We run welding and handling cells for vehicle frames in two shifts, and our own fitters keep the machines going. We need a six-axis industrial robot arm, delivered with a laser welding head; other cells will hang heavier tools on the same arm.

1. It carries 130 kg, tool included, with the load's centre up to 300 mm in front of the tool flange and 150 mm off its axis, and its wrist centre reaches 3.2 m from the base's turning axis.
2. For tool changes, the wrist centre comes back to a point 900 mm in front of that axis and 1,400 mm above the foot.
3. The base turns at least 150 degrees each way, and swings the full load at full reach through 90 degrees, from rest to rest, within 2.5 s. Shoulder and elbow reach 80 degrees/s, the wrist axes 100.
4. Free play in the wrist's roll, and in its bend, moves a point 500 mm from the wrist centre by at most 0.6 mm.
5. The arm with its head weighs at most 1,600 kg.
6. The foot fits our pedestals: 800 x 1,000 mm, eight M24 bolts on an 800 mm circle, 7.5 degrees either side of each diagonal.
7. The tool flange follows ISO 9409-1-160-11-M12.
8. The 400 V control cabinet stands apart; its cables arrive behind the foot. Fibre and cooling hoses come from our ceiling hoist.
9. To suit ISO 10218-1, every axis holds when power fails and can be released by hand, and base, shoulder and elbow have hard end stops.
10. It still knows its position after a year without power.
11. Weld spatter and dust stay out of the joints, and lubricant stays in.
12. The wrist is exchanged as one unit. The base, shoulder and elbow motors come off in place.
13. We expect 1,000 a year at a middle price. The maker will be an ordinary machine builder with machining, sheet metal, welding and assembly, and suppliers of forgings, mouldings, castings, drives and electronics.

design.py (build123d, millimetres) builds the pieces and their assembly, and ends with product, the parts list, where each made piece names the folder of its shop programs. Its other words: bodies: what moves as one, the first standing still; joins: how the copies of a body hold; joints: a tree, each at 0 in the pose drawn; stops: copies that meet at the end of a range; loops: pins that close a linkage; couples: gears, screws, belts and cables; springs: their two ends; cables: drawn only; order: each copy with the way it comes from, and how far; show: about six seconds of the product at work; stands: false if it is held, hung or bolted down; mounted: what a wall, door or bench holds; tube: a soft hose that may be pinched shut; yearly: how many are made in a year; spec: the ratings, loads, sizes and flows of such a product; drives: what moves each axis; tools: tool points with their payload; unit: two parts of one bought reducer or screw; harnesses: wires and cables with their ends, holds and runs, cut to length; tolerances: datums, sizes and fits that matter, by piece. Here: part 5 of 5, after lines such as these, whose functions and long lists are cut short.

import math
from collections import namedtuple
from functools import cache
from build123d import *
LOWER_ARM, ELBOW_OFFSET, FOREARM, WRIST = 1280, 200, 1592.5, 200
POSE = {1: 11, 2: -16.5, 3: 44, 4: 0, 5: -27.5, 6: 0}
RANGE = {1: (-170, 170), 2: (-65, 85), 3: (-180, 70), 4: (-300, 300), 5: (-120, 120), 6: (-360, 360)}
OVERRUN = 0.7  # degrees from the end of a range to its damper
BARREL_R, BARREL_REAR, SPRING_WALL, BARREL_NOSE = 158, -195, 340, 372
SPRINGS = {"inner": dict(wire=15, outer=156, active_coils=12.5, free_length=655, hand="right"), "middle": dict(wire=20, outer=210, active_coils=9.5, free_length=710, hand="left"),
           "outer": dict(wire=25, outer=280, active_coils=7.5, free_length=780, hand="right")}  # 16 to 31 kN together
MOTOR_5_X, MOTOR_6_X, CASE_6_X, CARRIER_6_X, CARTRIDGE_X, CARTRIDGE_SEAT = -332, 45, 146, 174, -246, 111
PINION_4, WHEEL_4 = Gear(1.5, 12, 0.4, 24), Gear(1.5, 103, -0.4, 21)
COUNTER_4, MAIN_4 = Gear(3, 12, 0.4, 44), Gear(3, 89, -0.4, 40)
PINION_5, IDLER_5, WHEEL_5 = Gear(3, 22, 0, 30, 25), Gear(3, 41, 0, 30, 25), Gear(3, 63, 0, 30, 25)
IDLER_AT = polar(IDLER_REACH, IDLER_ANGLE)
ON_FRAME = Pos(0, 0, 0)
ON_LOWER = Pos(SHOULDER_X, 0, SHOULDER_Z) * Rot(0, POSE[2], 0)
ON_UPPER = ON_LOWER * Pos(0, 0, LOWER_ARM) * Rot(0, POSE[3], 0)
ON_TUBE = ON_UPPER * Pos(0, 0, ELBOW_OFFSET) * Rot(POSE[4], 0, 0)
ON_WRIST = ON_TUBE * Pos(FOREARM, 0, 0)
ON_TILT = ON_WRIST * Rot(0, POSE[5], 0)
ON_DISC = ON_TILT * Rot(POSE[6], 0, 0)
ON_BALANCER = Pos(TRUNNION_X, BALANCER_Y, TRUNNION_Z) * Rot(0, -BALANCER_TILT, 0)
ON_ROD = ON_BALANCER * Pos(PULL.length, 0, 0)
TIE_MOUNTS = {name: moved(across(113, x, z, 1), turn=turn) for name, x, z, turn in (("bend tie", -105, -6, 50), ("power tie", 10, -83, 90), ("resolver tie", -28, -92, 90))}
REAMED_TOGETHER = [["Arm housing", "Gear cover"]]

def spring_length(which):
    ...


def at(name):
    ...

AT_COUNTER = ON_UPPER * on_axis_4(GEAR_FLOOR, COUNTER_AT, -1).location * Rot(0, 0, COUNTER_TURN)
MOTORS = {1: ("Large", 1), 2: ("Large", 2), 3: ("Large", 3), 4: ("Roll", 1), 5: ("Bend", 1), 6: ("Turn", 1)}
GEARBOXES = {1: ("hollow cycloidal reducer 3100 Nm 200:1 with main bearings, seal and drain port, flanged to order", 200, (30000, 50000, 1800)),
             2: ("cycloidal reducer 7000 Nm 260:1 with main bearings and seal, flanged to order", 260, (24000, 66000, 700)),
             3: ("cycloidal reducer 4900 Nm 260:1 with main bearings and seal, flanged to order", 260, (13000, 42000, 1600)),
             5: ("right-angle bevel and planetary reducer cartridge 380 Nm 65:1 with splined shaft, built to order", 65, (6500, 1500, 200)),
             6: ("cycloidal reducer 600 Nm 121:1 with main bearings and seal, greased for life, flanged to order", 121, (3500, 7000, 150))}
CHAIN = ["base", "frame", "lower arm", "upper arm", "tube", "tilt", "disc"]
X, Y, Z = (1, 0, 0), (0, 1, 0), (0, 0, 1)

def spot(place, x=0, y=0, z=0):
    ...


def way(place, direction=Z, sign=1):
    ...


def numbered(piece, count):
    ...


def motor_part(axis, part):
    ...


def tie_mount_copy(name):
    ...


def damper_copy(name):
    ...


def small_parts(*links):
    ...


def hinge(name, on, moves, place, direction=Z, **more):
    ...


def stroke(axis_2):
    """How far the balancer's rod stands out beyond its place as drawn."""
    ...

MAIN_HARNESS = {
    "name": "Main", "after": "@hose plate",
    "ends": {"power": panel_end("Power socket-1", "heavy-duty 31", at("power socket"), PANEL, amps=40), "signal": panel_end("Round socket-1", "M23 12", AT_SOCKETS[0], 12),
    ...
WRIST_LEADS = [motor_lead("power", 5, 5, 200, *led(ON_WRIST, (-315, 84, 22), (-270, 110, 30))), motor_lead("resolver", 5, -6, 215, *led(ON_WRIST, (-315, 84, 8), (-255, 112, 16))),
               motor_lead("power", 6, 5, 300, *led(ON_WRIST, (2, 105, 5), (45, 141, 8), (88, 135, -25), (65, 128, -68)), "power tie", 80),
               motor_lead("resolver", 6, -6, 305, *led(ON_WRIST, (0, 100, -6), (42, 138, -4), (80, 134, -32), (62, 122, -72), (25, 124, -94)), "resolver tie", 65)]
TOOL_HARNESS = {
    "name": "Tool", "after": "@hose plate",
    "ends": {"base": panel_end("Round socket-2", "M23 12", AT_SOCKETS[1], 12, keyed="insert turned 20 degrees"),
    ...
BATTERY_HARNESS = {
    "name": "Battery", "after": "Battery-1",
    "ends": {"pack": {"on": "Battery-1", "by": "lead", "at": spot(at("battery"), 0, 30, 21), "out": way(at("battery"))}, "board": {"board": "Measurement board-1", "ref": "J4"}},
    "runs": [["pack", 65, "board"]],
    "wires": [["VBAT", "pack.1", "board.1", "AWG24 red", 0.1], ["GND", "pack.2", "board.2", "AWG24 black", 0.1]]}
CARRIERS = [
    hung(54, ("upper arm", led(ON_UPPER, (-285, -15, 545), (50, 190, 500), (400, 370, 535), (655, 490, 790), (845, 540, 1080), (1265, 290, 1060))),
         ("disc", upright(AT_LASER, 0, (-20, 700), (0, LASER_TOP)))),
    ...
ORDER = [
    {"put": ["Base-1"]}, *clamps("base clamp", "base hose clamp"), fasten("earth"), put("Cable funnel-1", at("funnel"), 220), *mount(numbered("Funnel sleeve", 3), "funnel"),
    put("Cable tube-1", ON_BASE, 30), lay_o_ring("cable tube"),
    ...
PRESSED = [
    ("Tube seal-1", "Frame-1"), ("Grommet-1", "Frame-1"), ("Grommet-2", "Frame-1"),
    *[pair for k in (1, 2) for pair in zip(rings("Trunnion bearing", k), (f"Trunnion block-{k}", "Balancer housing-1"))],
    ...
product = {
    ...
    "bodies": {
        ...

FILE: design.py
        "tube": ["Tube shaft-1", "Front bearing inner-1", "Rear bearing inner-1", "Main gear-1", *numbered("Gear dowel", 2), "Roll shim-1", "Tube plate-1", "Extender-1", "Conduit-1", "Wrist housing-1",
                 "Wrist cover-1", "Wrist lid-1", "Gearbox 5 case-1", "Idler pin-1", "Pin circlip-1", "Idler bearing inner-1", "Axle seal-1", *map(tie_mount_copy, TIE_MOUNTS), *numbered("Wrist bearing outer", 2), *numbered("Wrist seal", 2),
                 *[motor_part(5, part) for part in ("motor", "brake", "resolver")], *small_parts("tube", "wrist")],
        "tilt": ["Tilt housing-1", "Tilt wheel-1", *numbered("Wheel dowel", 4), "Tilt shim-1", "Axle-1", "Axle liner-1", "O-ring 30x3-1", *numbered("Wrist bearing inner", 2), "Gearbox 6 case-1",
                 *[motor_part(6, part) for part in ("motor", "brake", "resolver")], *small_parts("tilt")],
        "disc": ["Turning disc-1", "Gearbox 6 carrier-1", "Tool dowel-1", "Tool changer-1", "Tool plate-1", "Laser head-1", *small_parts("disc")],
        "balancer": ["Balancer housing-1", "Balancer lid-1", "Lid cap-1", "Guide sleeve-1", *numbered("Bush", 2), *numbered("Trunnion bearing inner", 2),
                     "Wiper-1", "Outer spring-1", "Middle spring-1", "Inner spring-1", *small_parts("balancer")],
        "rod": ["Pull rod-1", "Piston-1", "Rod eye-1", "Eye bearing outer-1", *small_parts("rod")],
        "centre gear": ["Gearbox 1 centre gear-1"],
        "counter shaft": ["Counter shaft-1", "Counter wheel-1", "Counter key-1", *numbered("Counter bearing inner", 2)],
        "idler": ["Idler gear-1", "Idler bearing outer-1", "Gear circlip-1"],
        "wrist pinion": ["Gearbox 5 carrier-1", "Wrist pinion-1", "Pinion circlip-1"],
        **{f"rotor {axis}": [motor_part(axis, "rotor"), *([f"Gearbox {axis} input gear-1"] if axis in GEARBOXES else ["Motor pinion-1", "Cross pin-1"]), *small_parts(f"rotor {axis}")] for axis in MOTORS}},
    # The controller ends all six ranges. Just beyond them, the stop pin ends axis 1, and two dampers each end axes 2, 3 and 5.
    # Axis 5 has the range of the bare robot; with this head upright on it, the cell's program stops it at 100 degrees upward.
    "joints": [
        *[hinge(f"axis {axis}", CHAIN[axis - 1], CHAIN[axis], place, direction, range=[end - POSE[axis] for end in RANGE[axis]])
          for axis, place, direction in ((1, ON_FRAME, Z), (2, ON_LOWER, Y), (3, ON_UPPER, Y), (4, ON_TUBE, X), (5, ON_TILT, Y), (6, ON_DISC, X))],
        hinge("balancer swing", "frame", "balancer", ON_BALANCER, Y),
        {"name": "balancer stroke", "type": "slide", "on": "balancer", "moves": "rod", "at": spot(ON_ROD), "axis": way(ON_ROD, X), "range": [math.floor(stroke(3.5)), math.ceil(stroke(RANGE[2][1]))]},
        hinge("centre gear", "frame", "centre gear", ON_FRAME), hinge("counter shaft", "upper arm", "counter shaft", AT_COUNTER * Rot(180, 0, 0)),
        hinge("idler", "tube", "idler", ON_WRIST * Pos(IDLER_AT[0], 0, IDLER_AT[1]), Y), hinge("wrist pinion", "tube", "wrist pinion", ON_WRIST * Pos(CARTRIDGE_X, 0, 0), Y),
        *[hinge(f"rotor {axis}", CHAIN[carrier], f"rotor {axis}", at(f"motor {axis}")) for axis, carrier in ((1, 1), (2, 1), (3, 3), (4, 3), (5, 4), (6, 5))]],
    "stops": [{"joint": f"axis {axis}", "at": limit + math.copysign(OVERRUN, limit) - POSE[axis], "between": [striker, damper_copy(f"{end} {joint} damper")]}
              for axis, joint, striker, ends in ((2, "shoulder", "Lower arm-1", ("rear", "front")), (3, "elbow", "Arm housing-1", ("rear", "front")), (5, "wrist", "Tilt housing-1", ("upper", "lower")))
              for end, limit in zip(ends, RANGE[axis])],
    "loops": [{"between": ["rod", "lower arm"], "at": spot(ON_ROD), "axis": list(Y)}],
    "couples": [
        {"follows": "centre gear", "drive": "axis 1", "ratio": -81, "between": ["Gearbox 1 centre gear-1", "Gearbox 1 carrier-1"], "unit": True},
        {"follows": "rotor 1", "drive": "centre gear", "ratio": -GEARBOXES[1][1] / 81, "between": ["Gearbox 1 input gear-1", "Gearbox 1 centre gear-1"], "unit": True},
        *[{"follows": f"rotor {axis}", "drive": "wrist pinion" if axis == 5 else f"axis {axis}", "ratio": GEARBOXES[axis][1],
           "between": [f"Gearbox {axis} input gear-1", f"Gearbox {axis} carrier-1"], "unit": True} for axis in (2, 3, 5, 6)],
        {"follows": "counter shaft", "drive": "axis 4", "ratio": -MAIN_4.teeth / COUNTER_4.teeth, "between": ["Counter shaft-1", "Main gear-1"]},
        {"follows": "rotor 4", "drive": "counter shaft", "ratio": -WHEEL_4.teeth / PINION_4.teeth, "between": ["Motor pinion-1", "Counter wheel-1"]},
        {"follows": "idler", "drive": "axis 5", "ratio": -WHEEL_5.teeth / IDLER_5.teeth, "between": ["Idler gear-1", "Tilt wheel-1"]},
        {"follows": "wrist pinion", "drive": "idler", "ratio": -IDLER_5.teeth / PINION_5.teeth, "between": ["Wrist pinion-1", "Idler gear-1"]}],

    "springs": [{"copy": f"{which.title()} spring-1", "from": ["balancer", spot(ON_BALANCER, SPRING_WALL)], "to": ["rod", spot(ON_BALANCER, SPRING_WALL - spring_length(which))]} for which in SPRINGS],
    # Each rating is the lesser of what the motor gives through its gearing and what that gearing bears.
    "drives": [{"joint": f"axis {axis}", "by": [motor_part(axis, "motor"), motor_part(axis, "rotor")], "rated": rated, "peak": peak, "speed": speed, "brake": True}
               for axis, rated, peak, speed in ((1, 3100, 7800, 100), (2, 7000, 17500, 90), (3, 4900, 12200, 90), (4, 1040, 2000, 170), (5, 1040, 2000, 120), (6, 600, 1500, 190))],
    "tools": [{"on": "Turning disc-1", "at": spot(ON_DISC, WRIST), "payload_kg": 130}],
    # The motor pinion has retaining compound beside its cross pin. Grommets and button caps are held by their lips, the standoffs are clinched
    # Gear cover, wrist cover, tilt wheel, main gear, wrist lid and box cover are bedded in flange sealant, which no join names
    "joins": [*[[a, b, "press"] for a, b in PRESSED], ["Motor pinion-1", "Roll rotor-1", "glue"], *[["Conduit-1", clamp, "clamp"] for clamp in numbered("Conduit clamp", 2)]],
    # The cabinet, with the six drives, the stop circuit and its two contactors, stands apart; its floor cables end at the base.
    # Rails: 400 V from the drives, 12.5, 22 and 15.5 A to motors 1 to 3, 6.5 A to motor 4, 4.5 A to motors 5 and 6 (power socket, pins 1-24, each fourth an earth; the screens on its frame, 31);
    # 24 V 4.6 A for the brakes (release line on pin 26, 0 V on pin 27), through the brake board to each brake; the service supply on pin 25 is dead while the robot runs, and pin 28 watches it;
    # 24 V 0.3 A and RS-422 (signal socket) for the measurement board, which reads the six resolvers; 7.2 V 0.3 mA from the battery while that is off.
    # A stop opens the contactors and the release line, and the brakes close by their springs. By hand, a brake opens only while its button and the enabling button are both held.
    # Each motor has its own power, brake and resolver cable: to the plugs in its connection box (1 to 4), or to plug pairs under the wrist lid (5 and 6), where the wrist parts from the arm.
    # Each signal cable's screen has its own pin in every plug, and is earthed at the measurement board: by a wire to the frame, and by three of the board's screws.
    "harnesses": [MAIN_HARNESS, *WRIST_LEADS, TOOL_HARNESS, BATTERY_HARNESS],
    "cables": CARRIERS,
    "order": ORDER,
    "tolerances": {"together": REAMED_TOGETHER},
    "show": [{"move": {"axis 1": -35, "axis 2": 38, "axis 3": -32, "axis 5": -6}, "seconds": 1.5},
             {"move": {"axis 1": -10, "axis 2": 30, "axis 3": -22, "axis 4": 25, "axis 5": -10, "axis 6": -35}, "seconds": 1, "steady": True},
             {"move": {"axis 1": 20, "axis 2": 42, "axis 3": -36, "axis 4": -30, "axis 5": -8, "axis 6": 45}, "seconds": 1.2, "steady": True},
             {"move": {"axis 1": 5, "axis 2": 76, "axis 3": -92, "axis 4": 0, "axis 5": 16, "axis 6": 0}, "seconds": 1.3},
             {"move": {"axis 1": 0, "axis 2": 0, "axis 3": 0, "axis 5": 0}, "seconds": 1.5}],
    "spec": {"grams": 1405000 + 18000, "volts": 400, "mates": [["Turning disc-1", "PCD 160"], ["Base-1", "PCD 800"]]},  # 18 kg of tool and mast, estimated
    "stands": False,
    "mounted": ["Base-1"],
}
